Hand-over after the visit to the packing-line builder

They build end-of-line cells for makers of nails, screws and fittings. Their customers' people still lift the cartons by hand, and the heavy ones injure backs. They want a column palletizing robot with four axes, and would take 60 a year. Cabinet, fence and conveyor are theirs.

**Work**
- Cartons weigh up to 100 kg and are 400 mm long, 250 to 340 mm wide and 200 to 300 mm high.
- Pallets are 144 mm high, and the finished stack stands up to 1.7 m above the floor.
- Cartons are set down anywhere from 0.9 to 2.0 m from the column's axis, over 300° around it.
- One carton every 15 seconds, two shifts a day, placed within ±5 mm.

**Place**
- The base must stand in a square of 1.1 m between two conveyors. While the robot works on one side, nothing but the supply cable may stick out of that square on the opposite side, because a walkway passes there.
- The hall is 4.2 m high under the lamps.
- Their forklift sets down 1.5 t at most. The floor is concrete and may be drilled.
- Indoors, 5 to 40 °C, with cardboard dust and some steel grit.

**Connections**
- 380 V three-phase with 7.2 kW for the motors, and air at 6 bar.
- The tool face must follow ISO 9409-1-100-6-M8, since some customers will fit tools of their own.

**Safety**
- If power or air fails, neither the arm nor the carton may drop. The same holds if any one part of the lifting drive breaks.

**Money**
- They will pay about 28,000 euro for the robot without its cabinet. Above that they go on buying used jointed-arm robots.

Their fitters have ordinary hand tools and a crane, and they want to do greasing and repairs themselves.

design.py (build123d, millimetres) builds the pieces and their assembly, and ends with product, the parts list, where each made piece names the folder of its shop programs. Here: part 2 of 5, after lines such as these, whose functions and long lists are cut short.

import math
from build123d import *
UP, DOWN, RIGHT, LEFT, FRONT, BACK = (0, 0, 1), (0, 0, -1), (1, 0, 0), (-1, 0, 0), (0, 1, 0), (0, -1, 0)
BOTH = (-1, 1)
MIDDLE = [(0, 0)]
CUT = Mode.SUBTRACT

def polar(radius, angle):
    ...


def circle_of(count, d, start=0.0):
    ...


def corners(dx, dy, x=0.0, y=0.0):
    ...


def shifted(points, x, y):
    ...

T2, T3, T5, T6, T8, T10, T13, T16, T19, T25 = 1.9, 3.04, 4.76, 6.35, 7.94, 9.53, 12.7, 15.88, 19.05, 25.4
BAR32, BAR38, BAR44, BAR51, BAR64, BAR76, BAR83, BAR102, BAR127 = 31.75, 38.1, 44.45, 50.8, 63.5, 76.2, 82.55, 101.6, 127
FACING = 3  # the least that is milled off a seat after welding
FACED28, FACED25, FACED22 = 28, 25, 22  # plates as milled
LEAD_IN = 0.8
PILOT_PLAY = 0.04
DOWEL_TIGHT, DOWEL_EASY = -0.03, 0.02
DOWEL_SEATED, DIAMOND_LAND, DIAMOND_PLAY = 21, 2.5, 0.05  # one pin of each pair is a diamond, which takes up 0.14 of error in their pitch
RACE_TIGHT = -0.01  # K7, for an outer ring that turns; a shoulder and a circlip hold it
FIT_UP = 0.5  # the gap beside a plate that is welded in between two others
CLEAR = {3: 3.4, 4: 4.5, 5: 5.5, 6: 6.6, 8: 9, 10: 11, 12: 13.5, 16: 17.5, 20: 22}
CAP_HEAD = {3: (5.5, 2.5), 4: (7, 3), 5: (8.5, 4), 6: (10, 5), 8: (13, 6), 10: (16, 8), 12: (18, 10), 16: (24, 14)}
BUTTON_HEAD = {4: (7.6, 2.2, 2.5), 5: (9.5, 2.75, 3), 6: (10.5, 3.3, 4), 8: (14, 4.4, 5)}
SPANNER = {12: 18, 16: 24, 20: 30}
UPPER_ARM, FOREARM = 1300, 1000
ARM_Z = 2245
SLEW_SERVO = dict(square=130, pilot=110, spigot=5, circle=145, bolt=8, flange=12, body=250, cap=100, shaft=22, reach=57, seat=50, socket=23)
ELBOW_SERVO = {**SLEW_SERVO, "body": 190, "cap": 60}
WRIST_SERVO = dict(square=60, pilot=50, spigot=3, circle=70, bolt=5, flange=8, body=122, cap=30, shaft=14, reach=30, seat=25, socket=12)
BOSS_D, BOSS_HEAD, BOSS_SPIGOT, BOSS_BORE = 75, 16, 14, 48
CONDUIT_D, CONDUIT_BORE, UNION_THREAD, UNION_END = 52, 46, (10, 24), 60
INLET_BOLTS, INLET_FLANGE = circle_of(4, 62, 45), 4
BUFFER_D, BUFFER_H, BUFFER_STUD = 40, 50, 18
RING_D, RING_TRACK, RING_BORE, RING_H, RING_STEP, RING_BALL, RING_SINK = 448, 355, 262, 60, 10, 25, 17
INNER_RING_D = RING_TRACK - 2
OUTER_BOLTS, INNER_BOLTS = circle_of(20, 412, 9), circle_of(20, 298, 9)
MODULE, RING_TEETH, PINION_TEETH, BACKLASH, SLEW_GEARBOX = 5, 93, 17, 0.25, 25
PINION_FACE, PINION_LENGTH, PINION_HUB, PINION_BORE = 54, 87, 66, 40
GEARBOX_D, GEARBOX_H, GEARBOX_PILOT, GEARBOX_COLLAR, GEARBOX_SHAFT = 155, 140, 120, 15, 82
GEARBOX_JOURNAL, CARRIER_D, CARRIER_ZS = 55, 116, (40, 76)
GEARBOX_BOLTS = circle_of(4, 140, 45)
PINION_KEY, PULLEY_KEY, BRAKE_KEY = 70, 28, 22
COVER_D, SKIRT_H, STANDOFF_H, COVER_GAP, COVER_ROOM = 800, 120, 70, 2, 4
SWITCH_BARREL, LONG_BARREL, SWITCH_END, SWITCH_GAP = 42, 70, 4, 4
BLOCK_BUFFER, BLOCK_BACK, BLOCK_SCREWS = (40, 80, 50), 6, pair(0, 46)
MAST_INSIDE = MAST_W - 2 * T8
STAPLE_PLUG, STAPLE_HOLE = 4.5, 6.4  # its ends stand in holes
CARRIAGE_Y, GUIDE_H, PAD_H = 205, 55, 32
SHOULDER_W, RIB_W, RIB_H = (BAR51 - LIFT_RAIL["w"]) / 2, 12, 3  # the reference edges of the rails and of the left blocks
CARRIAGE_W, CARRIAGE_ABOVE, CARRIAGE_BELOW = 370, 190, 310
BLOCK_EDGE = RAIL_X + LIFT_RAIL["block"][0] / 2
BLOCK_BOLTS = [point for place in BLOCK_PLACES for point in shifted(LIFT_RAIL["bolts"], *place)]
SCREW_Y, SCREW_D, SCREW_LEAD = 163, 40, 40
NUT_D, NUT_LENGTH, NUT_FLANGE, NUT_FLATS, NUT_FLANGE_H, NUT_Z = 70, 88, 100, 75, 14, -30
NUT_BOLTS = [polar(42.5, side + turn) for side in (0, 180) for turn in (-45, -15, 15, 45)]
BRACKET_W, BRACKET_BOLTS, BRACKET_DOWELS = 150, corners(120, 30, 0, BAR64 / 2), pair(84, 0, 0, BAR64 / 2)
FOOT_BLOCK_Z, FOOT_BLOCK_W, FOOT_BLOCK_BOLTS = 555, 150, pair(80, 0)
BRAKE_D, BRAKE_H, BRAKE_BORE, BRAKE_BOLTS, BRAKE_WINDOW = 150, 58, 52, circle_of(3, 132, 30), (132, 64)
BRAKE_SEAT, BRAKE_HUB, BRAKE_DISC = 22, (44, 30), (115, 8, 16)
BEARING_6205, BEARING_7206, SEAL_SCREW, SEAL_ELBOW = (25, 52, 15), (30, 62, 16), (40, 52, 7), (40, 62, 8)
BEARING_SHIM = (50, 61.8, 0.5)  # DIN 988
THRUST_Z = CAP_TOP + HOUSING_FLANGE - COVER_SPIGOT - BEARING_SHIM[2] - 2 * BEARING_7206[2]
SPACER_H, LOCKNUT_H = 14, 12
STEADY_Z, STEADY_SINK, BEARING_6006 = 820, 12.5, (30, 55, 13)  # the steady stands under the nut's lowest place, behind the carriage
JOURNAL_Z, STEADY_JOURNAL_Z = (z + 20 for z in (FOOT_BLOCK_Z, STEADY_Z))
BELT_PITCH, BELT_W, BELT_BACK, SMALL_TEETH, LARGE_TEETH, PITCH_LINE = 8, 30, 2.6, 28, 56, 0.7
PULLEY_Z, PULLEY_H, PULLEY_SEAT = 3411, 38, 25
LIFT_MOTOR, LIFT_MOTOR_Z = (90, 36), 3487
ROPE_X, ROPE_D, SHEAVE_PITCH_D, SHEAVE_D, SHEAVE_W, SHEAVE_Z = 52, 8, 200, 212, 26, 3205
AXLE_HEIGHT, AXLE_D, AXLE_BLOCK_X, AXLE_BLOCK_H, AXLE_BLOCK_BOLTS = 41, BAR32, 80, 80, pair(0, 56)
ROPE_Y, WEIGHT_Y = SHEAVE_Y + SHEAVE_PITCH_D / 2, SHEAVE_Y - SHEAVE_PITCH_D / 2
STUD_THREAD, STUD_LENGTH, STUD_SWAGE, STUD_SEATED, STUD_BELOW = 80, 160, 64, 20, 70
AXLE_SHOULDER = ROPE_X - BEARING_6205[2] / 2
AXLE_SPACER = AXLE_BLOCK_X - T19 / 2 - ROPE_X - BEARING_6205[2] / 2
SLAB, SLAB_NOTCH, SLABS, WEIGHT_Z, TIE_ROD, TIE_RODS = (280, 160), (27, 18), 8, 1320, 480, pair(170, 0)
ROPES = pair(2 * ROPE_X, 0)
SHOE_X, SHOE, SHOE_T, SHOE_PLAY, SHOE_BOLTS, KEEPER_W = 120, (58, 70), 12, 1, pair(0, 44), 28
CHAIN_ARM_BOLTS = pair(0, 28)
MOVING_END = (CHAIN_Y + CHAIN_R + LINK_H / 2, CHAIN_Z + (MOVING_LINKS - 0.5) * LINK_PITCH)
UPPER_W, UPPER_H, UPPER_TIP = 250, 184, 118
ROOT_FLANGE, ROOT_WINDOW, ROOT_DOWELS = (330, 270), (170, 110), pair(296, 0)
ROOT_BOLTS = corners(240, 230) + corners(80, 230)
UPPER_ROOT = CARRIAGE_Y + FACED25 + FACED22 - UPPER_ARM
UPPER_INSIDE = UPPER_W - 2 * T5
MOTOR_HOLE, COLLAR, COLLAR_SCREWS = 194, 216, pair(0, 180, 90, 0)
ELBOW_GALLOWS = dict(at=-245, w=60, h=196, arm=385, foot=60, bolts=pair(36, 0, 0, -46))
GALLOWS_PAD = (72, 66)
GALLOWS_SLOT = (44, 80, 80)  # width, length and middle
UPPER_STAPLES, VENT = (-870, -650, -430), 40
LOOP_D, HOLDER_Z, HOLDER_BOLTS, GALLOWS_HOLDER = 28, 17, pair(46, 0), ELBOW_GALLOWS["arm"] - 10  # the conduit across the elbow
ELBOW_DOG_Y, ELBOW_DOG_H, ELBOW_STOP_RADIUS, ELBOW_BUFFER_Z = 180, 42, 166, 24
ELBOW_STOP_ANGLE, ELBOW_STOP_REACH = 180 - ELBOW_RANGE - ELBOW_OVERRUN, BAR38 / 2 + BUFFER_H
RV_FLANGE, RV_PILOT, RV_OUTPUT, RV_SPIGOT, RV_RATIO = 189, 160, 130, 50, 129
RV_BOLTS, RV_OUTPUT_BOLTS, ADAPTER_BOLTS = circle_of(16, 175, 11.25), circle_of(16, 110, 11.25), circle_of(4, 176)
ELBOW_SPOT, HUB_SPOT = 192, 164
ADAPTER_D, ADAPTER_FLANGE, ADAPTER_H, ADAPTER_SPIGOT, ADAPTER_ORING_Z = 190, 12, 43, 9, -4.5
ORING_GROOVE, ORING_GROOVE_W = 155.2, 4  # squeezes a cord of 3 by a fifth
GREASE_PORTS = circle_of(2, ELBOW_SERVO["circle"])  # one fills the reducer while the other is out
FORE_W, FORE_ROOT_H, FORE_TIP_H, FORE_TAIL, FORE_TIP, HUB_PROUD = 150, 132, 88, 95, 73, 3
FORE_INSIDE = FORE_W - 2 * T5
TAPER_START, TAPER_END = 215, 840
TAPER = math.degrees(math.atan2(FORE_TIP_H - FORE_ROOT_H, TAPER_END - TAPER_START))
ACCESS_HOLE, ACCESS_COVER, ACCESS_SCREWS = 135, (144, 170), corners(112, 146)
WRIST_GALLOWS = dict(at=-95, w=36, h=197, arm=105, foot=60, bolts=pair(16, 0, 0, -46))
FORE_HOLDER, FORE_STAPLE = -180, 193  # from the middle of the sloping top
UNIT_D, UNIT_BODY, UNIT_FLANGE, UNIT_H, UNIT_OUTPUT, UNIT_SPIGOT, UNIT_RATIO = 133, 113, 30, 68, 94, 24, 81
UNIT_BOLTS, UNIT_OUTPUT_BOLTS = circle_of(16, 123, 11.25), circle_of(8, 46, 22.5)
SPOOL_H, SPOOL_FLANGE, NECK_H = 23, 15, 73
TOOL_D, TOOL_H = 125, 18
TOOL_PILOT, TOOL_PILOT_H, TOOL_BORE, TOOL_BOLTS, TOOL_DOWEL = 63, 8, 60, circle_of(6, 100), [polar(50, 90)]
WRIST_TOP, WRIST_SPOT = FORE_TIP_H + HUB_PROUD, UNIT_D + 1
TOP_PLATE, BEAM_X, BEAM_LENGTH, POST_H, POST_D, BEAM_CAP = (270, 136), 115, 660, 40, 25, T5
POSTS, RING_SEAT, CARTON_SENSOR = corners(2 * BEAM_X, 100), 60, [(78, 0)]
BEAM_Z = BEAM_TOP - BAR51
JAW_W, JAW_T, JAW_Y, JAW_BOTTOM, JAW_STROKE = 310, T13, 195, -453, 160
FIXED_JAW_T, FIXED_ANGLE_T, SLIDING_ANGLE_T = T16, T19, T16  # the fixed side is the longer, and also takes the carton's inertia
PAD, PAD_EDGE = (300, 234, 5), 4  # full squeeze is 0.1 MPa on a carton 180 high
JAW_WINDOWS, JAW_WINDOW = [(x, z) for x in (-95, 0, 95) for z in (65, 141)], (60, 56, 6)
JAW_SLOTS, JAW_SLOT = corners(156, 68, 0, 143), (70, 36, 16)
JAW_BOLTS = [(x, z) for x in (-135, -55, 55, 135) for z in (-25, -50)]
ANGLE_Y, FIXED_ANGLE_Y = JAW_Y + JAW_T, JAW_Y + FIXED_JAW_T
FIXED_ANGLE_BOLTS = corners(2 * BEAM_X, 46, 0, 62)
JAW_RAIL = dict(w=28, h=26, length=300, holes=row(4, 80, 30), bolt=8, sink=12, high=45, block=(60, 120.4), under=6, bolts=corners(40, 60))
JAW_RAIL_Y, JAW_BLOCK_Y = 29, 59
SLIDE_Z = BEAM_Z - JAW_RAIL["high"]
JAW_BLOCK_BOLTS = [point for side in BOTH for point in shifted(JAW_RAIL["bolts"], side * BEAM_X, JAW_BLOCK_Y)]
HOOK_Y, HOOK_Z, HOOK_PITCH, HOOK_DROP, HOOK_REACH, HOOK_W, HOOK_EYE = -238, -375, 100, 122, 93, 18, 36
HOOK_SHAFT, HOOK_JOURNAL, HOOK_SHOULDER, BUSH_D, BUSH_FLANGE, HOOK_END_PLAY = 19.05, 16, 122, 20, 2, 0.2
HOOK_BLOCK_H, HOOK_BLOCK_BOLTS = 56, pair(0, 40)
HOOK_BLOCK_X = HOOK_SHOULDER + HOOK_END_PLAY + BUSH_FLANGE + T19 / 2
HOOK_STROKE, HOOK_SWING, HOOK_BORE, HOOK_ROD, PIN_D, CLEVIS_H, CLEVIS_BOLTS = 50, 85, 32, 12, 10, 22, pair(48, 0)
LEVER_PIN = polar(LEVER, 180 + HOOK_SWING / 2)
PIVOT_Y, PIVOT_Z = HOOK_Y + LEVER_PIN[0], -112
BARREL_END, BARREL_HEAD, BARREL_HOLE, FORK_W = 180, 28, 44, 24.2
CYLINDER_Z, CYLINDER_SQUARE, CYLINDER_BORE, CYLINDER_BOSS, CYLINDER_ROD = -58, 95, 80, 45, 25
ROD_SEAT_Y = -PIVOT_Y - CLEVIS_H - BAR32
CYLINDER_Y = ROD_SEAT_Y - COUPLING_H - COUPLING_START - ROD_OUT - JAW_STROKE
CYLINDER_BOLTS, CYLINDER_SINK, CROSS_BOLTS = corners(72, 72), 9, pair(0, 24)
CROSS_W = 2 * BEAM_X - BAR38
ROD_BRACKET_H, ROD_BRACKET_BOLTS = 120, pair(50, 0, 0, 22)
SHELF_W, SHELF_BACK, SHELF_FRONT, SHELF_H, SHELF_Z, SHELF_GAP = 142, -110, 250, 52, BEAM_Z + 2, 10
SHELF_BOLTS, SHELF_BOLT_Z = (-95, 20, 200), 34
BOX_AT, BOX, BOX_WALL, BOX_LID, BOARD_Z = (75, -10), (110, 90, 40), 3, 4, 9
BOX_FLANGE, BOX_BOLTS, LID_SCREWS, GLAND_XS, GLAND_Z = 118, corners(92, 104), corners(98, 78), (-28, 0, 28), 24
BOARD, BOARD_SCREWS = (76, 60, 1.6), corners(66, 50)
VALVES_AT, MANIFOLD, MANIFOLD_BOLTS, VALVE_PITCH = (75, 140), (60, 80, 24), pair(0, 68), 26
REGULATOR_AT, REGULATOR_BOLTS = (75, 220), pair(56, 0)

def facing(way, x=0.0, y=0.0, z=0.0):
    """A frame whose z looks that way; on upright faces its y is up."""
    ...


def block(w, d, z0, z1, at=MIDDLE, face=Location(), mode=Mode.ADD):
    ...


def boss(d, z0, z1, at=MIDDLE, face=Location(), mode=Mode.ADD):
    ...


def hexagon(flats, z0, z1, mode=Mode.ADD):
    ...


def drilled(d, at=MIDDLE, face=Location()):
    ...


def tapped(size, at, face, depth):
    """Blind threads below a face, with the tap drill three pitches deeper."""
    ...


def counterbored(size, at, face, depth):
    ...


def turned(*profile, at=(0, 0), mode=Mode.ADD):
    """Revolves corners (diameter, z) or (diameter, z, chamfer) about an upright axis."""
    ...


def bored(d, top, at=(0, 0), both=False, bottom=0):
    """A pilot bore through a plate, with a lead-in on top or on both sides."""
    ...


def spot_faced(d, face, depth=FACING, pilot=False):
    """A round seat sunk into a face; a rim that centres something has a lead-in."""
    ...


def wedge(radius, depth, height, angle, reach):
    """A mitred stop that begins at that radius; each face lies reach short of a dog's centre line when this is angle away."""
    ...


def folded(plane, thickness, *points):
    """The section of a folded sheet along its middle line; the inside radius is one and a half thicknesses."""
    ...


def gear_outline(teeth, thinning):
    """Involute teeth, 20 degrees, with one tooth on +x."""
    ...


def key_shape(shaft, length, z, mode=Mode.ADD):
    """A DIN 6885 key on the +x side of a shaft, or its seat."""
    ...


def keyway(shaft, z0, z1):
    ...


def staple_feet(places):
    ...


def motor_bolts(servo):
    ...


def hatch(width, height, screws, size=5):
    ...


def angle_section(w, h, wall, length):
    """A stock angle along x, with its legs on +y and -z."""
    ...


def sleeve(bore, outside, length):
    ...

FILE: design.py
# ---------------------------------------------------------------- counterweight

def weight_layer(thickness):
    """One corner's notch passes the cable duct; the others keep the balance."""
    with BuildSketch() as outline:
        Rectangle(SLAB[0], SLAB[1] - 2 * SLAB_NOTCH[1])
        Rectangle(SLAB[0] - 2 * SLAB_NOTCH[0], SLAB[1])
        fillet(outline.vertices(), 7)
    extrude(outline.sketch, thickness)
    drilled(CLEAR[16], ROPES + TIE_RODS)


def make_weight_slab():
    with BuildPart() as p:
        weight_layer(BAR51)
    return p.part


def make_weight_plate():
    with BuildPart() as p:
        weight_layer(T13)
        for side in BOTH:
            drilled(8, shifted(SHOE_BOLTS, side * SHOE_X, 0))
    return p.part


def make_weight_shoe():
    guide = MAST_INSIDE / 2 - T19 / 2 - SHOE_X
    with BuildPart() as p:
        with BuildSketch():
            with Locations((guide + 5 - SHOE[0] / 2, 0)):
                RectangleRounded(*SHOE, 4)
            with Locations((guide, 0)):
                Rectangle(T19 + 2 * SHOE_PLAY, T19 + 2 * SHOE_PLAY, mode=CUT)
        extrude(amount=SHOE_T)
        drilled(CLEAR[8], SHOE_BOLTS)
    return p.part


def make_shoe_keeper():
    with BuildPart() as p:
        with BuildSketch():
            RectangleRounded(KEEPER_W, SHOE[1], 4)
        extrude(amount=T5)
        drilled(CLEAR[8], SHOE_BOLTS)
    return p.part


CIRCLIP = (55, 2, 2.15)  # DIN 472 for a bore of 52: groove, ring, groove width
ROPE_GROOVE = ROPE_D + 1


def sheave_blank():
    half, seat, race = SHEAVE_W / 2, BEARING_6205[1] + RACE_TIGHT, BEARING_6205[2] / 2
    with BuildPart() as p:
        turned((seat - 6, -half), (SHEAVE_D, -half, LEAD_IN), (SHEAVE_D, half, LEAD_IN), (seat, half, LEAD_IN), (seat, -race), (seat - 6, -race))
    return p.part


def make_sheave():
    race = BEARING_6205[2] / 2
    with BuildPart() as p:
        add(sheave_blank())
        boss(CIRCLIP[0], race, race + CIRCLIP[2], mode=CUT)
        with BuildSketch(Plane.XZ):
            with Locations(((SHEAVE_PITCH_D - ROPE_D) / 2 + SHEAVE_W / 2, 0)):
                SlotOverall(SHEAVE_W, ROPE_GROOVE)
        revolve(axis=Axis.Z, mode=CUT)
    return p.part


def make_sheave_axle():
    end, seat = AXLE_BLOCK_X + T19 / 2, BEARING_6205[0]
    with BuildPart() as p:
        turned((0, -end), (seat, -end, LEAD_IN), (seat, -AXLE_SHOULDER), (AXLE_D, -AXLE_SHOULDER), (AXLE_D, AXLE_SHOULDER), (seat, AXLE_SHOULDER), (seat, end, LEAD_IN), (0, end))
    return p.part


def make_axle_spacer():
    return sleeve(BEARING_6205[0] + 0.2, AXLE_D, AXLE_SPACER)


def make_axle_block():
    with BuildPart() as p:
        block(BAR64, AXLE_BLOCK_H, 0, T19, [(AXLE_HEIGHT - BAR64 / 2, 0)])
        bored(BEARING_6205[0] + PILOT_PLAY, T19, both=True)
        tapped(10, [(y, 0) for _, y in AXLE_BLOCK_BOLTS], facing(RIGHT, AXLE_HEIGHT, 0, T19 / 2), 19)
    return p.part


# ---------------------------------------------------------------- carriage and upper arm

BLOCK_SINK, BRACKET_SINK = 10, 13


def make_carriage_plate():
    top = facing(UP, z=FACED25)
    with BuildPart() as p:
        with BuildSketch():
            with Locations((0, (CARRIAGE_ABOVE - CARRIAGE_BELOW) / 2)):
                RectangleRounded(CARRIAGE_W, CARRIAGE_ABOVE + CARRIAGE_BELOW, 10)
            with Locations((0, -220)):
                RectangleRounded(110, 120, 25, mode=CUT)  # reaches the steady block's screws
        extrude(amount=FACED25)
        block(RIB_W, CARRIAGE_ABOVE + CARRIAGE_BELOW, -RIB_H, 0, [(BLOCK_EDGE + RIB_W / 2, (CARRIAGE_ABOVE - CARRIAGE_BELOW) / 2)])
        counterbored(8, BLOCK_BOLTS, top, BLOCK_SINK)
        drilled(10 + DOWEL_EASY, shifted(BRACKET_DOWELS, 0, NUT_Z))
        counterbored(12, shifted(BRACKET_BOLTS, 0, NUT_Z), top, BRACKET_SINK)
        drilled(12, ROOT_BOLTS)
        drilled(10 + DOWEL_TIGHT, ROOT_DOWELS)
        tapped(6, [(y, 0) for _, y in CHAIN_ARM_BOLTS], facing(LEFT, -CARRIAGE_W / 2, MOVING_END[1] - ARM_Z, FACED25 / 2), 12)
    return p.part


def make_nut_bracket():
    front = CARRIAGE_Y - SCREW_Y
    with BuildPart() as p:
        block(BRACKET_W, BAR83, 0, BAR64, [(0, front - BAR83 / 2)])
        bored(NUT_D, BAR64, both=True)
        tapped(8, NUT_BOLTS, facing(DOWN), 19)
        tapped(12, BRACKET_BOLTS, facing(FRONT, 0, front), 21)
        boss(10 + DOWEL_TIGHT, 0, -DOWEL_SEATED - 2, BRACKET_DOWELS, facing(FRONT, 0, front), CUT)
        tapped(12, shifted(ROPES, 0, ROPE_Y - SCREW_Y), facing(UP, z=BAR64), STUD_SEATED + 3)
    return p.part


def make_root_flange():
    with BuildPart() as p:
        with BuildSketch():
            RectangleRounded(*ROOT_FLANGE, 12)
            RectangleRounded(*ROOT_WINDOW, 25, mode=CUT)
        extrude(amount=FACED22)
        drilled(CLEAR[12], ROOT_BOLTS)
        drilled(10 + DOWEL_EASY, ROOT_DOWELS)
    return p.part


def make_upper_arm_shell():
    half, top = (UPPER_W - T5) / 2, UPPER_H - T5 / 2
    with BuildPart() as p:
        extrude(folded(Plane(facing(BACK, 0, UPPER_ROOT)), T5, (-half, 0), (-half, top), (half, top), (half, 0)), UPPER_TIP - UPPER_ROOT, dir=FRONT)
        drilled(MOTOR_HOLE)
        drilled(STAPLE_HOLE, staple_feet(UPPER_STAPLES))
        drilled(4, [(side * x, y) for side in BOTH for x, y in COLLAR_SCREWS])
    return p.part


def make_bracket_pad():
    with BuildPart() as p:
        with BuildSketch():
            RectangleRounded(*GALLOWS_PAD, 5, align=(Align.CENTER, Align.MAX))
        extrude(amount=T10)
        drilled(6, ELBOW_GALLOWS["bolts"])
    return p.part


def make_upper_arm_floor():
    with BuildPart() as p:
        block(UPPER_INSIDE, -UPPER_TIP - UPPER_ROOT, 0, T8, [(0, (UPPER_ROOT - UPPER_TIP) / 2)])
    return p.part


def arm_diaphragm(width, height, radius, vent=None):
    with BuildPart() as p:
        with BuildSketch() as outline:
            Rectangle(width, height, align=(Align.CENTER, Align.MIN))
            fillet(outline.vertices().group_by(Axis.Y)[-1], radius)
        extrude(amount=T5)
        if vent:
            drilled(vent, [(0, height / 2)])
    return p.part


def make_upper_arm_end():
    return arm_diaphragm(UPPER_W, UPPER_H, 2.5 * T5)


def make_bulkhead():
    return arm_diaphragm(UPPER_INSIDE - 2 * FIT_UP, UPPER_H - T5 - T8, 25, VENT)


def make_elbow_seat():
    with BuildPart() as p:
        block(UPPER_INSIDE, 2 * UPPER_TIP, 0, BAR38)
        for face in (facing(DOWN), facing(UP, z=BAR38)):
            spot_faced(ELBOW_SPOT, face)
        bored(RV_PILOT, BAR38 - FACING, both=True, bottom=FACING)
        drilled(8, RV_BOLTS + ADAPTER_BOLTS)
    return p.part


ELBOW_STOP_FACES = [Pos(-ELBOW_STOP_RADIUS, 0) * Rot(0, 0, side * ELBOW_STOP_ANGLE) * facing(way, ELBOW_DOG_Y, -side * ELBOW_STOP_REACH, ELBOW_BUFFER_Z)
                    for side, way in zip(BOTH, (BACK, FRONT))]


def make_elbow_stop():
    with BuildPart() as p:
        wedge(ELBOW_STOP_RADIUS, BAR51, BAR44, ELBOW_STOP_ANGLE, ELBOW_STOP_REACH)
        for face in ELBOW_STOP_FACES:
            tapped(10, MIDDLE, face, BUFFER_STUD + 2.5)
    return p.part


def make_elbow_dog():
    with BuildPart() as p:
        block(BAR38, BAR51, 0, ELBOW_DOG_H)
    return p.part


def adapter_blank():
    spigot, pilot, seal, recess = RV_PILOT - 3 * PILOT_PLAY, ELBOW_SERVO["pilot"], SEAL_ELBOW[1], ADAPTER_H - 7
    with BuildPart() as p:
        turned((spigot, -ADAPTER_SPIGOT, LEAD_IN), (spigot, 0), (ADAPTER_D, 0), (ADAPTER_D, ADAPTER_FLANGE, LEAD_IN), (RV_PILOT, ADAPTER_FLANGE), (RV_PILOT, ADAPTER_H, LEAD_IN),
               (pilot, ADAPTER_H, LEAD_IN), (pilot, recess), (pilot - 10, recess), (pilot - 10, ADAPTER_FLANGE), (seal, ADAPTER_FLANGE, LEAD_IN), (seal, 2), (seal - 12, 2), (seal - 12, -ADAPTER_SPIGOT))
    return p.part


def make_motor_adapter():
    low, high = (ADAPTER_ORING_Z + side * ORING_GROOVE_W / 2 for side in BOTH)
    with BuildPart() as p:
        add(adapter_blank())
        turned((ORING_GROOVE, low), (RV_PILOT, low), (RV_PILOT, high), (ORING_GROOVE, high), mode=CUT)
        drilled(5, GREASE_PORTS)
        tapped(6, GREASE_PORTS, facing(UP, z=ADAPTER_H), 9)
        drilled(CLEAR[8], ADAPTER_BOLTS)
        tapped(8, motor_bolts(ELBOW_SERVO), facing(UP, z=ADAPTER_H), 21)
    return p.part


def make_motor_collar():
    with BuildPart() as p:
        with BuildSketch():
            RectangleRounded(COLLAR, COLLAR, 10)
            RectangleRounded(ELBOW_SERVO["square"] + 2, ELBOW_SERVO["square"] + 2, 4, mode=CUT)
            with Locations(((COLLAR + 1) / 2, 0)):
                Rectangle(COLLAR, COLLAR, mode=Mode.INTERSECT)
        extrude(amount=T2)
        drilled(CLEAR[4], COLLAR_SCREWS)
    return p.part


def gallows(size, slot=None):
    """The folded strip that carries the cables over a motor."""
    top = size["h"] - T8 / 2
    with BuildPart() as p:
        extrude(folded(Plane.YZ, T8, (-size["foot"], T8 / 2), (0, T8 / 2), (0, top), (size["arm"], top)), size["w"] / 2, both=True)
        drilled(CLEAR[6], size["bolts"])
        if slot:
            with BuildSketch(Plane.XY.offset(size["h"])):
                with Locations((0, slot[2] - size["at"])):
                    RectangleRounded(slot[0], slot[1], 8)
            extrude(amount=-T8, mode=CUT)
            drilled(5, shifted(HOLDER_BOLTS, 0, GALLOWS_HOLDER))
    return p.part


def make_elbow_cable_bracket():
    return gallows(ELBOW_GALLOWS, GALLOWS_SLOT)


def make_wrist_cable_bracket():
    return gallows(WRIST_GALLOWS)


# ---------------------------------------------------------------- forearm and wrist

def make_forearm_side():
    end = FOREARM + FORE_TIP
    with BuildPart() as p:
        with BuildSketch():
            Polygon((-FORE_TAIL, T5), (end, T5), (end, FORE_TIP_H), (TAPER_END, FORE_TIP_H), (TAPER_START, FORE_ROOT_H), (-FORE_TAIL, FORE_ROOT_H), align=None)
        extrude(amount=T5)
    return p.part


def make_forearm_floor():
    with BuildPart() as p:
        block(FORE_W, FORE_TAIL + FOREARM + FORE_TIP, 0, T5, [(0, (FOREARM + FORE_TIP - FORE_TAIL) / 2)])
        drilled(ACCESS_HOLE, [(0, 0), (0, FOREARM)])
        drilled(4, ACCESS_SCREWS)
    return p.part


def make_forearm_top():
    """The tension flange: it butts on the hub plate and the wrist plate, and is welded right across both."""
    lean = T5 * math.tan(math.radians(-TAPER))
    with BuildPart() as p:
        block(FORE_INSIDE, (TAPER_END - TAPER_START) / math.cos(math.radians(TAPER)) - lean, 0, T5, [(0, lean / 2)])
        drilled(STAPLE_HOLE, staple_feet([FORE_STAPLE]))
        drilled(5, shifted(HOLDER_BOLTS, 0, FORE_HOLDER))
    return p.part


def forearm_end(height):
    with BuildPart() as p:
        block(FORE_W, height, 0, T5, [(0, height / 2)])
    return p.part


def make_forearm_tail():
    return forearm_end(FORE_ROOT_H)


def make_forearm_nose():
    return forearm_end(FORE_TIP_H)


def make_access_cover():
    return hatch(*ACCESS_COVER, ACCESS_SCREWS, size=4)


def make_hub_plate():
    with BuildPart() as p:
        block(FORE_INSIDE, FORE_TAIL + TAPER_START, 0, T25, [(0, (TAPER_START - FORE_TAIL) / 2)])
        spot_faced(HUB_SPOT, facing(UP, z=T25))
        bored(RV_SPIGOT, T25 - FACING)
        drilled(CLEAR[10], RV_OUTPUT_BOLTS)  # at 38 kN each they hold 5,000 N m by friction
    return p.part


def make_wrist_plate():
    with BuildPart() as p:
        block(FORE_INSIDE, FOREARM + FORE_TIP - TAPER_END, 0, FACED22, [(0, (TAPER_END + FORE_TIP - FOREARM) / 2)])
        spot_faced(WRIST_SPOT, facing(DOWN))
        bored(WRIST_SERVO["pilot"], FACED22, both=True, bottom=FACING)
        drilled(5, motor_bolts(WRIST_SERVO) + UNIT_BOLTS)
        drilled(6, shifted(WRIST_GALLOWS["bolts"], 0, WRIST_GALLOWS["at"]))
    return p.part


def make_neck_spool():
    hub, spigot = UNIT_OUTPUT - 2, UNIT_SPIGOT - PILOT_PLAY
    with BuildPart() as p:
        turned((0, 0), (TOOL_D, 0, 5), (TOOL_D, SPOOL_FLANGE, LEAD_IN), (hub, SPOOL_FLANGE), (hub, SPOOL_H, LEAD_IN), (spigot, SPOOL_H), (spigot, SPOOL_H + 4, LEAD_IN), (0, SPOOL_H + 4))
        drilled(CLEAR[8], UNIT_OUTPUT_BOLTS)
    return p.part


def make_neck_tube():
    with BuildPart() as p:
        with BuildSketch():
            RectangleRounded(BAR76, BAR76, 2 * T5)
            RectangleRounded(BAR76 - 2 * T5, BAR76 - 2 * T5, T5, mode=CUT)
        extrude(amount=NECK_H)
    return p.part


def make_tool_flange():
    with BuildPart() as p:
        turned((TOOL_PILOT, 0, LEAD_IN), (TOOL_D, 0, LEAD_IN), (TOOL_D, TOOL_H, LEAD_IN), (TOOL_BORE, TOOL_H), (TOOL_BORE, TOOL_PILOT_H), (TOOL_PILOT, TOOL_PILOT_H))
        drilled(8, TOOL_BOLTS)
        drilled(8 + DOWEL_EASY, TOOL_DOWEL)
    return p.part


# ---------------------------------------------------------------- gripper

def make_gripper_plate():
    with BuildPart() as p:
        with BuildSketch():
            RectangleRounded(*TOP_PLATE, 10)
        extrude(amount=T16)
        bored(RING_SEAT, T16)
        drilled(CLEAR[8], TOOL_BOLTS)
        drilled(8 + DOWEL_TIGHT, TOOL_DOWEL)
        drilled(CLEAR[10], POSTS)
        drilled(12, CARTON_SENSOR)
    return p.part


def make_centring_ring():
    press, pilot, bore = RING_SEAT + 0.06, TOOL_PILOT - PILOT_PLAY, TOOL_PILOT - 15
    with BuildPart() as p:
        turned((bore, -12), (press, -12, LEAD_IN), (press, 0), (pilot, 0), (pilot, 6, LEAD_IN), (bore, 6))
    return p.part


def make_gripper_post():
    return sleeve(CLEAR[10], POST_D, POST_H)


def make_beam():
    """Left and right are one piece: the shelf's threads go right through."""
    under = facing(DOWN)
    with BuildPart() as p:
        block(BAR38, BEAM_LENGTH, 0, BAR51)
        tapped(10, [(0, y) for x, y in POSTS if x > 0], facing(UP, z=BAR51), 22)
        tapped(8, [(0, -JAW_RAIL_Y - y) for _, y in JAW_RAIL["holes"]], under, 13)
        tapped(10, [(0, FIXED_ANGLE_Y + y) for x, y in FIXED_ANGLE_BOLTS if x > 0], under, 25)
        drilled(CLEAR[8], shifted(CROSS_BOLTS, CYLINDER_Y + T19 / 2, BAR51 / 2), facing(RIGHT))
        drilled(6, [(-y, SHELF_Z + SHELF_BOLT_Z - BEAM_Z) for y in SHELF_BOLTS], facing(RIGHT))
        tapped(6, MIDDLE, facing(FRONT, 0, BEAM_LENGTH / 2, BAR51 / 2), 14)
        tapped(6, MIDDLE, facing(BACK, 0, -BEAM_LENGTH / 2, BAR51 / 2), 14)
    return p.part


def make_beam_cap():
    with BuildPart() as p:
        with BuildSketch():
            RectangleRounded(BAR38, BAR51, 3)
        extrude(amount=BEAM_CAP)
        drilled(CLEAR[6])
    return p.part


def make_cylinder_plate():
    beam = BEAM_Z + BAR51 / 2 - CYLINDER_Z
    bolts = [(y + beam, T19 / 2) for _, y in CROSS_BOLTS]
    with BuildPart() as p:
        with BuildSketch() as outline:
            Rectangle(CYLINDER_SQUARE + 7, (CYLINDER_SQUARE + 7) / 2, align=(Align.CENTER, Align.MIN))
            with Locations((0, beam)):
                Rectangle(CROSS_W, BAR51)
            fillet(outline.vertices().filter_by_position(Axis.X, -CYLINDER_BORE, CYLINDER_BORE), 6)
        extrude(amount=T19)
        bored(CYLINDER_BOSS, T19)
        counterbored(10, CYLINDER_BOLTS, facing(DOWN), CYLINDER_SINK)
        tapped(8, bolts, facing(RIGHT, CROSS_W / 2), 20)
        tapped(8, [(-y, z) for y, z in bolts], facing(LEFT, -CROSS_W / 2), 20)
    return p.part


def make_rod_bracket():
    with BuildPart() as p:
        block(BAR76, BAR32, 0, ROD_BRACKET_H, [(0, BAR32 / 2)])
        drilled(CLEAR[20], face=facing(BACK, z=CYLINDER_Z - SLIDE_Z))
        tapped(10, [(x, -y) for x, y in ROD_BRACKET_BOLTS], facing(DOWN), 25)
        tapped(6, CLEVIS_BOLTS, facing(FRONT, 0, BAR32, PIVOT_Z - SLIDE_Z), 14)
    return p.part


def make_fixed_angle():
    with BuildPart() as p:
        angle_section(BAR102, BAR64, FIXED_ANGLE_T, JAW_W)
        drilled(8, JAW_BOLTS, facing(BACK))
        drilled(CLEAR[10], FIXED_ANGLE_BOLTS)
    return p.part


def make_sliding_angle():
    with BuildPart() as p:
        angle_section(BAR127, BAR64, SLIDING_ANGLE_T, JAW_W)
        drilled(8, JAW_BOLTS, facing(BACK))
        drilled(CLEAR[8], JAW_BLOCK_BOLTS)
        drilled(CLEAR[10], shifted(ROD_BRACKET_BOLTS, 0, ROD_SEAT_Y - ANGLE_Y))
        drilled(BARREL_HOLE, [(0, -PIVOT_Y - ANGLE_Y)])
    return p.part


def jaw_plate(top, thickness, window, places, screws=()):
    height = top - JAW_BOTTOM
    with BuildPart() as p:
        with BuildSketch():
            RectangleRounded(JAW_W, height - 1, 6, align=(Align.CENTER, Align.MIN))
            with Locations(*places):
                RectangleRounded(*window, mode=CUT)
        extrude(amount=thickness)
        drilled(CLEAR[8], shifted(JAW_BOLTS, 0, height))
        if screws:
            drilled(CLEAR[6], screws)
    return p.part


HOOK_BLOCK_SCREWS = [point for side in BOTH for point in shifted(HOOK_BLOCK_BOLTS, side * HOOK_BLOCK_X, HOOK_Z - JAW_BOTTOM)]


def make_fixed_jaw():
    return jaw_plate(BEAM_Z, FIXED_JAW_T, JAW_WINDOW, JAW_WINDOWS)


def make_moving_jaw():
    return jaw_plate(SLIDE_Z, JAW_T, JAW_SLOT, JAW_SLOTS, HOOK_BLOCK_SCREWS)


def jaw_pad(window, places, screws=()):
    with BuildPart() as p:
        with BuildSketch():
            with Locations((0, PAD_EDGE + PAD[1] / 2)):
                RectangleRounded(PAD[0], PAD[1], 3)
            with Locations(*places):
                RectangleRounded(*window, mode=CUT)
        extrude(amount=PAD[2])
        if screws:
            drilled(BUTTON_HEAD[6][0] + 2.5, screws)
    return p.part


def make_fixed_jaw_pad():
    return jaw_pad(JAW_WINDOW, JAW_WINDOWS)


def make_moving_jaw_pad():
    return jaw_pad(JAW_SLOT, JAW_SLOTS, HOOK_BLOCK_SCREWS)


def make_hook_block():
    foot = -HOOK_Y - ANGLE_Y
    with BuildPart() as p:
        block(BAR51, HOOK_BLOCK_H, 0, T19, [(foot - BAR51 / 2, 0)])
        bored(BUSH_D, T19, both=True)
        tapped(6, [(y, 0) for _, y in HOOK_BLOCK_BOLTS], facing(RIGHT, foot, 0, T19 / 2), 18)
    return p.part


def make_hook_shaft():
    end, journal = HOOK_BLOCK_X + T19 / 2, HOOK_JOURNAL - 0.1
    with BuildPart() as p:
        turned((0, -end), (journal, -end, LEAD_IN), (journal, -HOOK_SHOULDER), (HOOK_SHAFT, -HOOK_SHOULDER), (HOOK_SHAFT, HOOK_SHOULDER), (journal, HOOK_SHOULDER), (journal, end, LEAD_IN), (0, end))
    return p.part


def hook(lever):
    half = HOOK_W / 2
    with BuildPart() as p:
        with BuildSketch() as outline:
            Polygon((-half, 0), (-half, -HOOK_DROP), (HOOK_REACH, -HOOK_DROP), (HOOK_REACH, 6 - HOOK_DROP), (HOOK_REACH - 25, 14 - HOOK_DROP), (half, 14 - HOOK_DROP), (half, 0), align=None)
            fillet([v for v in outline.vertices() if v.Y < -half and v.X < HOOK_W], 14)
            Circle(HOOK_EYE / 2)
            if lever:
                SlotCenterPoint((LEVER_PIN[0] / 2, LEVER_PIN[1] / 2), LEVER_PIN, 24)
        extrude(amount=T10)
        drilled(HOOK_SHAFT + 0.25)
        if lever:
            drilled(PIN_D + DOWEL_EASY, [LEVER_PIN])
    return p.part


def make_hook():
    return hook(lever=False)


def make_lever_hook():
    return hook(lever=True)


def make_valve_shelf():
    with BuildPart() as p:
        extrude(folded(Plane(facing(BACK, 0, SHELF_BACK)), T5, (T5 / 2, SHELF_H), (T5 / 2, T5 / 2), (SHELF_W, T5 / 2)), SHELF_FRONT - SHELF_BACK, dir=FRONT)
        drilled(CLEAR[6], [(y, SHELF_BOLT_Z) for y in SHELF_BOLTS], facing(RIGHT))
        drilled(4, shifted(BOX_BOLTS, *BOX_AT) + shifted(MANIFOLD_BOLTS, *VALVES_AT) + shifted(REGULATOR_BOLTS, *REGULATOR_AT))
    return p.part


def make_gripper_board():
    with BuildPart() as p:
        block(BOARD[0], BOARD[1], 0, BOARD[2])
        drilled(3.2, BOARD_SCREWS)
    return p.part


# ---------------------------------------------------------------- bought parts

def cap_screw(size, length):
    head, socket = CAP_HEAD[size]
    with BuildPart() as p:
        turned((0, -length), (size, -length, 0.4), (size, 0), (head, 0), (head, size, size / 12), (0, size))
        hexagon(socket, 0.45 * size, size, CUT)
    return p.part


def button_screw(size, length):
    head, height, socket = BUTTON_HEAD[size]
    with BuildPart() as p:
        turned((0, -length), (size, -length, 0.4), (size, 0), (head, 0), (head, 0.15 * height), (0.85 * head, 0.5 * height), (0.5 * head, height), (0, height))
        hexagon(socket, 0.4 * height, height, CUT)
    return p.part


def nut(size, height):
    with BuildPart() as p:
        hexagon(SPANNER[size], 0, height)
        drilled(size)
    return p.part


def pin(d, length):
    with BuildPart() as p:
        turned((0, 0), (d, 0, d / 10), (d, length, d / 10), (0, length))
    return p.part


def diamond_pin(d, length):
    """A dowel whose head bears only on two narrow lands, on x."""
    land = [(d / 2, -DIAMOND_LAND / 2), (d / 2, DIAMOND_LAND / 2), (0.48 * d, DIAMOND_LAND / 2), (0, 0.4 * d), (-0.48 * d, DIAMOND_LAND / 2)]
    with BuildPart() as p:
        turned((0, 0), (d, 0, d / 10), (d, DOWEL_SEATED), (d - DIAMOND_PLAY, DOWEL_SEATED), (d - DIAMOND_PLAY, length, d / 8), (0, length))
        with BuildSketch(Plane.XY.offset(DOWEL_SEATED)):
            Circle(d)
            Polygon(*land, *[(-x, -y) for x, y in land], align=None, mode=CUT)
        extrude(amount=length, mode=CUT)
    return p.part


def circlip(bore, outside, width, lugs):
    """An open ring with two lugs for the pliers on that diameter."""
    ends = [polar(lugs / 2, side * math.degrees(9 / lugs)) for side in BOTH]
    with BuildPart() as p:
        boss(outside, 0, width)
        drilled(bore)
        block(outside / 2, 7, 0, width, [(outside / 4, 0)], mode=CUT)
        boss(5, 0, width, ends)
        drilled(2, ends)
    return p.part


def inner_race(bore, outside, width):
    with BuildPart() as p:
        boss(bore + 0.32 * (outside - bore), 0, width)
        drilled(bore)
    return p.part


def outer_race(bore, outside, width):
    """The outer ring with its balls and shields, which stand back from the faces."""
    inside, shield = bore + 0.32 * (outside - bore) + 0.1, outside - 0.3 * (outside - bore)
    with BuildPart() as p:
        turned((inside, 0.5), (shield, 0.5), (shield, 0), (outside, 0, 0.6), (outside, width, 0.6), (shield, width), (shield, width - 0.5), (inside, width - 0.5))
    return p.part


def lip_seal(shaft, outside, width):
    with BuildPart() as p:
        turned((shaft + 3, 0), (outside, 0, 0.5), (outside, width), (outside - 3, width), (outside - 3, 2), (shaft + 5, 2), (shaft + 3, width - 1), (shaft, width - 1), (shaft, width - 2))
    return p.part


def key(shaft, length):
    with BuildPart() as p:
        key_shape(shaft, length, 0)
    return p.part

def grommet(hole, wall=T8):
    lip = hole + min(5, hole // 7)
    with BuildPart() as p:
        turned((hole - 8, -3, 1), (lip, -3, 1), (lip, 0), (hole, 0), (hole, wall), (hole + 8, wall), (hole + 8, wall + 3, 1), (hole - 8, wall + 3, 1))
    return p.part


def make_anchor():
    # An M16 wedge anchor with its washer and nut, without the length that is in the concrete
    with BuildPart() as p:
        turned((0, -T25), (16, -T25), (16, 0), (30, 0), (30, 3), (16, 3), (16, 30, 1), (0, 30))
        hexagon(SPANNER[16], 3, 18)
    return p.part


def make_earth_lug():
    with BuildPart() as p:
        boss(16, 0, 1.5)
        block(8, 16, 0, 1.5, [(0, -12)])
        boss(8, 16, 34, face=facing(BACK, z=4))
        drilled(8.4)
    return p.part


def make_toothed_washer():
    with BuildPart() as p:
        with BuildSketch():
            Circle(7.5)
            with PolarLocations(7.5, 14):
                Rectangle(3, 0.6, mode=CUT)
        extrude(amount=0.8)
        drilled(8.4)
    return p.part


def make_conduit_gland():
    # Its split rubber insert, which grips the loom, is left undrawn
    with BuildPart() as p:
        boss(BOSS_D - 1, 0, INLET_FLANGE)
        boss(CONDUIT_D, INLET_FLANGE, UNION_THREAD[1])
        drilled(CONDUIT_BORE)
        drilled(CLEAR[4], INLET_BOLTS)
    return p.part


def make_conduit_nut():
    start = UNION_THREAD[0]
    with BuildPart() as p:
        turned((CONDUIT_D, start), (66, start, 1), (66, 32, 1), (60, 32), (60, UNION_END, 2), (CONDUIT_D, UNION_END))
    return p.part


def make_conduit_holder():
    with BuildPart() as p:
        block(58, 16, 0, 4)
        block(20, 16, 0, HOLDER_Z)
        boss(LOOP_D + 5, -8, 8, face=facing(BACK, z=HOLDER_Z))
        drilled(LOOP_D, face=facing(BACK, z=HOLDER_Z))
        drilled(CLEAR[5], HOLDER_BOLTS)
    return p.part


PANEL_STUB, SOCKET_END, PLUG_END = 12, 22, 75


def panel_fitting(d):
    """A socket or an air coupling, screwed into the plug panel."""
    with BuildPart() as p:
        turned((0, -PANEL_STUB), (16, -PANEL_STUB, 0.5), (16, 0), (d, 0), (d, SOCKET_END, 0.5), (0, SOCKET_END))
        hexagon(SPANNER[16], 0, 5)
    return p.part


def make_panel_plug():
    with BuildPart() as p:
        turned((23, 10), (28, 10), (28, 32, 1), (24, 32), (24, PLUG_END, 3), (0, PLUG_END), (0, SOCKET_END), (23, SOCKET_END))
    return p.part


def make_buffer():
    with BuildPart() as p:
        turned((0, -BUFFER_STUD), (10, -BUFFER_STUD), (10, 0), (BUFFER_D, 0), (BUFFER_D, BUFFER_H, 3), (0, BUFFER_H))
    return p.part


def make_slew_buffer():
    with BuildPart() as p:
        with BuildSketch():
            RectangleRounded(*BLOCK_BUFFER[:2], 3)
        extrude(amount=BLOCK_BUFFER[2])
        counterbored(8, BLOCK_SCREWS, facing(UP, z=BLOCK_BUFFER[2]), BLOCK_BUFFER[2] - BLOCK_BACK)
    return p.part


def make_slewing_ring_outer():
    with BuildPart() as p:
        extrude(Pos(0, 0, RING_STEP) * gear_outline(RING_TEETH, BACKLASH / 2), RING_H - RING_STEP)
        boss(RING_D, 0, RING_STEP)
        drilled(RING_TRACK + 2)
        with Locations((0, 0, (RING_H + RING_STEP) / 2)):
            Torus(RING_TRACK / 2, RING_BALL / 2 + 0.1, mode=CUT)
        counterbored(16, OUTER_BOLTS, facing(UP, z=RING_H), RING_SINK)
    return p.part


def make_slewing_ring_inner():
    """With the row of balls, the upper lip seal and two fittings for grease lines."""
    middle = (RING_H + RING_STEP) / 2
    with BuildPart() as p:
        boss(INNER_RING_D, RING_STEP, RING_STEP + RING_H)
        boss(RING_TRACK + 12, RING_H + 0.2, RING_H + 4)
        with Locations((0, 0, middle)):
            Torus(RING_TRACK / 2, RING_BALL / 2)
        drilled(RING_BORE)
        tapped(16, INNER_BOLTS, facing(UP, z=RING_STEP + RING_H), 32)
        for way in (LEFT, RIGHT):
            boss(8, RING_BORE / 2 - 14, RING_BORE / 2 + 1, face=facing(way, z=middle))
    return p.part


def make_standoff():
    with BuildPart() as p:
        hexagon(13, 0, STANDOFF_H)
        boss(6, -12, 0)
        tapped(6, MIDDLE, facing(UP, z=STANDOFF_H), 14)
    return p.part


def barrel_switch(barrel):
    with BuildPart() as p:
        turned((0, 0), (12, 0, 0.5), (12, barrel), (8, barrel), (8, barrel + SWITCH_END), (0, barrel + SWITCH_END))
    return p.part


def servo_sockets(servo):
    """The power and the encoder socket, side by side on the +x face."""
    return [facing(RIGHT, servo["square"] / 2, side * 0.8 * servo["socket"], servo["body"] - 1.2 * servo["socket"]) for side in BOTH]


def servo_inside(servo):
    """Diameter, start and end of the magnet rotor, the brake disc and the code disc."""
    square, body = servo["square"], servo["body"]
    return [(0.5 * square, 0.2 * body, 0.7 * body), (0.6 * square, 0.85 * body, 0.85 * body + 4), (0.35 * square, body + 10, body + 12)]


def servo_stator(servo):
    square, body, flange = servo["square"], servo["body"], servo["flange"]
    notch = square - servo["circle"] / math.sqrt(2) + CAP_HEAD[servo["bolt"]][0] + 3
    with BuildPart() as p:
        with BuildSketch():
            RectangleRounded(square, square, square / 16)
        extrude(amount=body)
        block(notch, notch, flange, body, corners(square, square), mode=CUT)
        drilled(CLEAR[servo["bolt"]], motor_bolts(servo))
        for way in (LEFT, FRONT, BACK):  # cooling flutes
            block(square / 24, 0.55 * body, square / 2 - square / 50, square / 2, [(k * square / 9, 0.45 * body) for k in range(-2, 3)], facing(way), CUT)
        turned((0, body), (0.74 * square, body), (0.74 * square, body + servo["cap"], square / 20), (0, body + servo["cap"]))
        boss(servo["pilot"] - PILOT_PLAY, -servo["spigot"], 0)
        for face in servo_sockets(servo):
            boss(servo["socket"], 0, 0.6 * servo["socket"], face=face)
        boss(servo["shaft"] + 5.1, -servo["spigot"], body + 16, mode=CUT)
        for d, z0, z1 in servo_inside(servo):
            boss(d + 1, z0 - 0.5, z1 + 0.5, mode=CUT)
    return p.part


def servo_rotor(servo, end_thread=None):
    """Shaft with its key, magnet rotor, brake disc and code disc."""
    shaft, reach, seat = servo["shaft"], servo["reach"], servo["seat"]
    with BuildPart() as p:
        turned((0, -reach), (shaft, -reach, 0.5), (shaft, seat - reach), (shaft + 5, seat - reach), (shaft + 5, servo["body"] + 15), (0, servo["body"] + 15))
        for d, z0, z1 in servo_inside(servo):
            boss(d, z0, z1)
        key_shape(shaft, seat - 8, seat / 2 - reach)
        if end_thread:
            tapped(end_thread, MIDDLE, facing(DOWN, z=-reach), 26)
    return p.part


def motor_plug(thread):
    """An angled plug: the coupling nut is on z, and the cable leaves along -y."""
    with BuildPart() as p:
        turned((thread, 0.15 * thread), (1.25 * thread, 0.15 * thread), (1.25 * thread, 1.8 * thread, 0.2 * thread), (0, 1.8 * thread), (0, 0.6 * thread), (thread, 0.6 * thread))
        boss(0.95 * thread, 0, 1.9 * thread, face=facing(BACK, z=1.2 * thread))
    return p.part


def input_hub(servo, d, end, stem=None):
    """A reducer's input, keyed on the motor shaft; z is measured from the motor's flange."""
    top = servo["seat"] - servo["reach"]
    with BuildPart() as p:
        turned((0, end), (d, end, LEAD_IN), (d, top), (0, top))
        if stem:
            boss(stem[0], end - stem[1], end)
        boss(servo["shaft"], -servo["reach"] - 1, top, mode=CUT)
        keyway(servo["shaft"], -servo["reach"], top)
    return p.part


def make_gearbox_case():
    square, pilot, (low, high) = SLEW_SERVO["square"], SLEW_SERVO["pilot"], CARRIER_ZS
    with BuildPart() as p:
        turned((0, -10), (GEARBOX_PILOT - PILOT_PLAY, -10, LEAD_IN), (GEARBOX_PILOT - PILOT_PLAY, 0), (GEARBOX_D, 0), (GEARBOX_D, high, 2), (0, high))
        with BuildSketch(Plane.XY.offset(GEARBOX_H)):
            RectangleRounded(square, square, 8)
        extrude(amount=high - GEARBOX_H)
        turned((0, -10), (GEARBOX_JOURNAL + 0.1, -10), (GEARBOX_JOURNAL + 0.1, low - 0.1), (CARRIER_D + 2, low - 0.1), (CARRIER_D + 2, high + 0.1), (50.1, high + 0.1),
               (50.1, GEARBOX_H - 7), (pilot, GEARBOX_H - 7), (pilot, GEARBOX_H), (0, GEARBOX_H), mode=CUT)
        tapped(10, GEARBOX_BOLTS, facing(DOWN), 22)
        tapped(8, motor_bolts(SLEW_SERVO), facing(UP, z=GEARBOX_H), 21)
    return p.part


def make_gearbox_output():
    end, (low, high) = -GEARBOX_COLLAR - GEARBOX_SHAFT, CARRIER_ZS
    with BuildPart() as p:
        turned((0, end), (PINION_BORE, end, LEAD_IN), (PINION_BORE, -GEARBOX_COLLAR), (GEARBOX_JOURNAL, -GEARBOX_COLLAR), (GEARBOX_JOURNAL, low),
               (CARRIER_D, low), (CARRIER_D, high), (20.5, high), (20.5, high - 16), (0, high - 16))
        key_shape(PINION_BORE, PINION_KEY, -GEARBOX_COLLAR - GEARBOX_SHAFT / 2, CUT)
        tapped(10, MIDDLE, facing(DOWN, z=end), 26)
    return p.part


def rail_outline(size, play=0.0):
    """The waisted section of a profile rail."""
    w, h = size["w"] / 2 + play, size["h"]
    half = [(w, 0), (w, 0.3 * h), (w - 0.15 * h, 0.45 * h), (w - 0.15 * h, 0.6 * h), (w, 0.75 * h), (w, 0.92 * h + play), (w - 0.08 * h, h + play)]
    with BuildSketch(Plane.XZ) as outline:
        Polygon(*half, *[(-x, z) for x, z in reversed(half)], align=None)
    return outline.sketch


def rail(size):
    with BuildPart() as p:
        extrude(rail_outline(size), size["length"], dir=FRONT)
        counterbored(size["bolt"], size["holes"], facing(UP, z=size["h"]), size["sink"])
    return p.part


def grease_ports(size):
    """One in each end cap of a block, above the rail; the lower end comes first."""
    return [facing(way, 0, side * size["block"][1] / 2, (size["h"] + size["high"] - 3) / 2) for side, way in zip(BOTH, (BACK, FRONT))]


def rail_block(size):
    width, length = size["block"]
    with BuildPart() as p:
        block(width, 0.77 * length, size["under"], size["high"])
        block(width - 2, length, size["under"], size["high"] - 3)  # end caps with their wipers
        extrude(rail_outline(size, 0.05), length, both=True, mode=CUT)
        tapped(size["bolt"], size["bolts"], facing(UP, z=size["high"]), 1.5 * size["bolt"])
        for face in grease_ports(size):
            tapped(6, MIDDLE, face, 9)
    return p.part


SCREW_TIP, SCREW_END = FOOT_BLOCK_Z - BRAKE_HUB[1] + 1, PULLEY_Z + PULLEY_H - 1
SHAFT_CLIP = (23.9, 1.2)  # DIN 471 for a shaft of 25: groove, ring
STEADY_CLIP = (28.6, 1.5, 1.6)  # DIN 471 for a shaft of 30: groove, ring, groove width
SCREW_NECK = BEARING_6006[0] - 0.1  # the steady bearing slips over it to its seat


def make_ball_screw():
    # Its origin is the shoulder under the thrust bearings; the ball track is left smooth
    journal, seat, low = BEARING_6205[0], BEARING_7206[0], JOURNAL_Z - THRUST_Z
    clip, hub, tip = low - BEARING_6205[2], FOOT_BLOCK_Z - THRUST_Z, SCREW_TIP - THRUST_Z
    steady, shoulder = BEARING_6006[0], STEADY_JOURNAL_Z - THRUST_Z
    groove = shoulder - BEARING_6006[2]
    with BuildPart() as p:
        turned((0, tip), (BRAKE_SEAT, tip, LEAD_IN), (BRAKE_SEAT, hub), (journal, hub, 0.4),
               (journal, clip - 1.3), (SHAFT_CLIP[0], clip - 1.3), (SHAFT_CLIP[0], clip), (journal, clip), (journal, low), (SCREW_NECK, low, 0.4),
               (SCREW_NECK, groove - STEADY_CLIP[2]), (STEADY_CLIP[0], groove - STEADY_CLIP[2]), (STEADY_CLIP[0], groove), (steady, groove), (steady, shoulder), (steady + 7, shoulder),
               (steady + 7, shoulder + 8), (SCREW_D, shoulder + 8), (SCREW_D, 0, LEAD_IN), (seat, 0), (seat, PULLEY_Z - THRUST_Z), (PULLEY_SEAT, PULLEY_Z - THRUST_Z),
               (PULLEY_SEAT, SCREW_END - THRUST_Z, LEAD_IN), (0, SCREW_END - THRUST_Z))
        key_shape(PULLEY_SEAT, PULLEY_KEY, PULLEY_Z + PULLEY_H / 2 - THRUST_Z, CUT)
        tapped(10, MIDDLE, facing(UP, z=SCREW_END - THRUST_Z), 26)
        key_shape(BRAKE_SEAT, BRAKE_KEY, hub - BRAKE_HUB[1] / 2, CUT)
        tapped(10, MIDDLE, facing(DOWN, z=tip), 26)
    return p.part


def make_screw_brake():
    """Friction flange, armature, springs and coil; the disc runs between the first two."""
    disc, low, high = BRAKE_DISC
    with BuildPart() as p:
        turned((BRAKE_BORE, 0), (BRAKE_D, 0), (BRAKE_D, low), (BRAKE_D - 4, low), (BRAKE_D - 4, high), (BRAKE_D, high), (BRAKE_D, BRAKE_H, 2), (BRAKE_BORE, BRAKE_H))
        boss(disc + 2, low - 0.15, high + 0.15, mode=CUT)
        drilled(CLEAR[6], BRAKE_BOLTS)
    return p.part


def make_brake_disc():
    with BuildPart() as p:
        boss(BRAKE_HUB[0], 0, BRAKE_HUB[1])
        boss(*BRAKE_DISC)
        drilled(BRAKE_SEAT)
        keyway(BRAKE_SEAT, 0, BRAKE_HUB[1])
    return p.part


def make_ball_nut():
    with BuildPart() as p:
        with BuildSketch():
            Circle(NUT_FLANGE / 2)
            Rectangle(NUT_FLANGE, NUT_FLATS, mode=Mode.INTERSECT)
        extrude(amount=-NUT_FLANGE_H)
        turned((0, 0), (NUT_D - PILOT_PLAY, 0), (NUT_D - PILOT_PLAY, NUT_LENGTH, LEAD_IN), (0, NUT_LENGTH))
        drilled(SCREW_D + 0.2)
        drilled(CLEAR[8], NUT_BOLTS)
    return p.part


def make_bearing_shim():
    """Its thickness is picked at fitting, so that the cover nips the outer rings by 0.05 at most as it seats."""
    bore, outside, thickness = BEARING_SHIM
    with BuildPart() as p:
        boss(outside, 0, thickness)
        drilled(bore)
    return p.part


def make_lock_nut():
    with BuildPart() as p:
        turned((BEARING_7206[0], 0), (45, 0, 1), (45, LOCKNUT_H, 1), (BEARING_7206[0], LOCKNUT_H))
        block(5, 5, 0, LOCKNUT_H, circle_of(4, 45), mode=CUT)
    return p.part


def pulley_d(teeth):
    return teeth * BELT_PITCH / math.pi - 2 * PITCH_LINE


def pulley(teeth, bore, flanges):
    with BuildPart() as p:
        with BuildSketch():
            Circle(pulley_d(teeth) / 2)
            with PolarLocations(pulley_d(teeth) / 2 - 0.9, teeth):
                Circle(2.6, mode=CUT)
        extrude(amount=PULLEY_H)
        for z in flanges:
            boss(pulley_d(teeth) + 6, z, z + 2)
        bored(bore, PULLEY_H, both=True)
        keyway(bore, 0, PULLEY_H)
    return p.part


def make_belt():
    # The belt's back about the screw's axis, without its teeth
    motor = Vector(LIFT_MOTOR[0], LIFT_MOTOR[1] - SCREW_Y)
    toward = math.degrees(math.atan2(motor.Y, motor.X))
    wrap = math.degrees(math.acos((pulley_d(LARGE_TEETH) - pulley_d(SMALL_TEETH)) / 2 / motor.length))
    with BuildPart() as p:
        with BuildSketch():
            for back, mode in ((BELT_BACK, Mode.ADD), (0, CUT)):
                large = [polar(pulley_d(LARGE_TEETH) / 2 + back, toward + turn) for turn in (wrap, 180, -wrap)]
                small = [motor + polar(pulley_d(SMALL_TEETH) / 2 + back, toward + turn) for turn in (-wrap, 0, wrap)]
                with BuildLine():
                    ThreePointArc(*large)
                    Line(large[2], small[0])
                    ThreePointArc(*small)
                    Line(small[2], large[0])
                make_face(mode=mode)
        extrude(amount=BELT_W)
    return p.part


def make_rope_stud():
    """A threaded terminal, swaged on the rope; its origin is the thread's tip."""
    with BuildPart() as p:
        turned((0, 0), (12, 0, 0.6), (12, STUD_THREAD), (13.8, STUD_THREAD), (13.8, STUD_LENGTH, 2), (0, STUD_LENGTH))
        hexagon(14, STUD_THREAD, STUD_THREAD + 10)
        boss(ROPE_D, STUD_LENGTH - STUD_SWAGE, STUD_LENGTH, mode=CUT)
    return p.part


def make_tie_rod():
    with BuildPart() as p:
        turned((0, 0), (16, 0, 0.6), (16, -TIE_ROD, 0.6), (0, -TIE_ROD))
    return p.part


def make_tie_rod_nut():
    with BuildPart() as p:
        turned((0, 0), (22.6, 0), (22.6, 19.6, 1.7), (0, 19.6))
        hexagon(SPANNER[16], 0, 14.8)
        drilled(16)
    return p.part
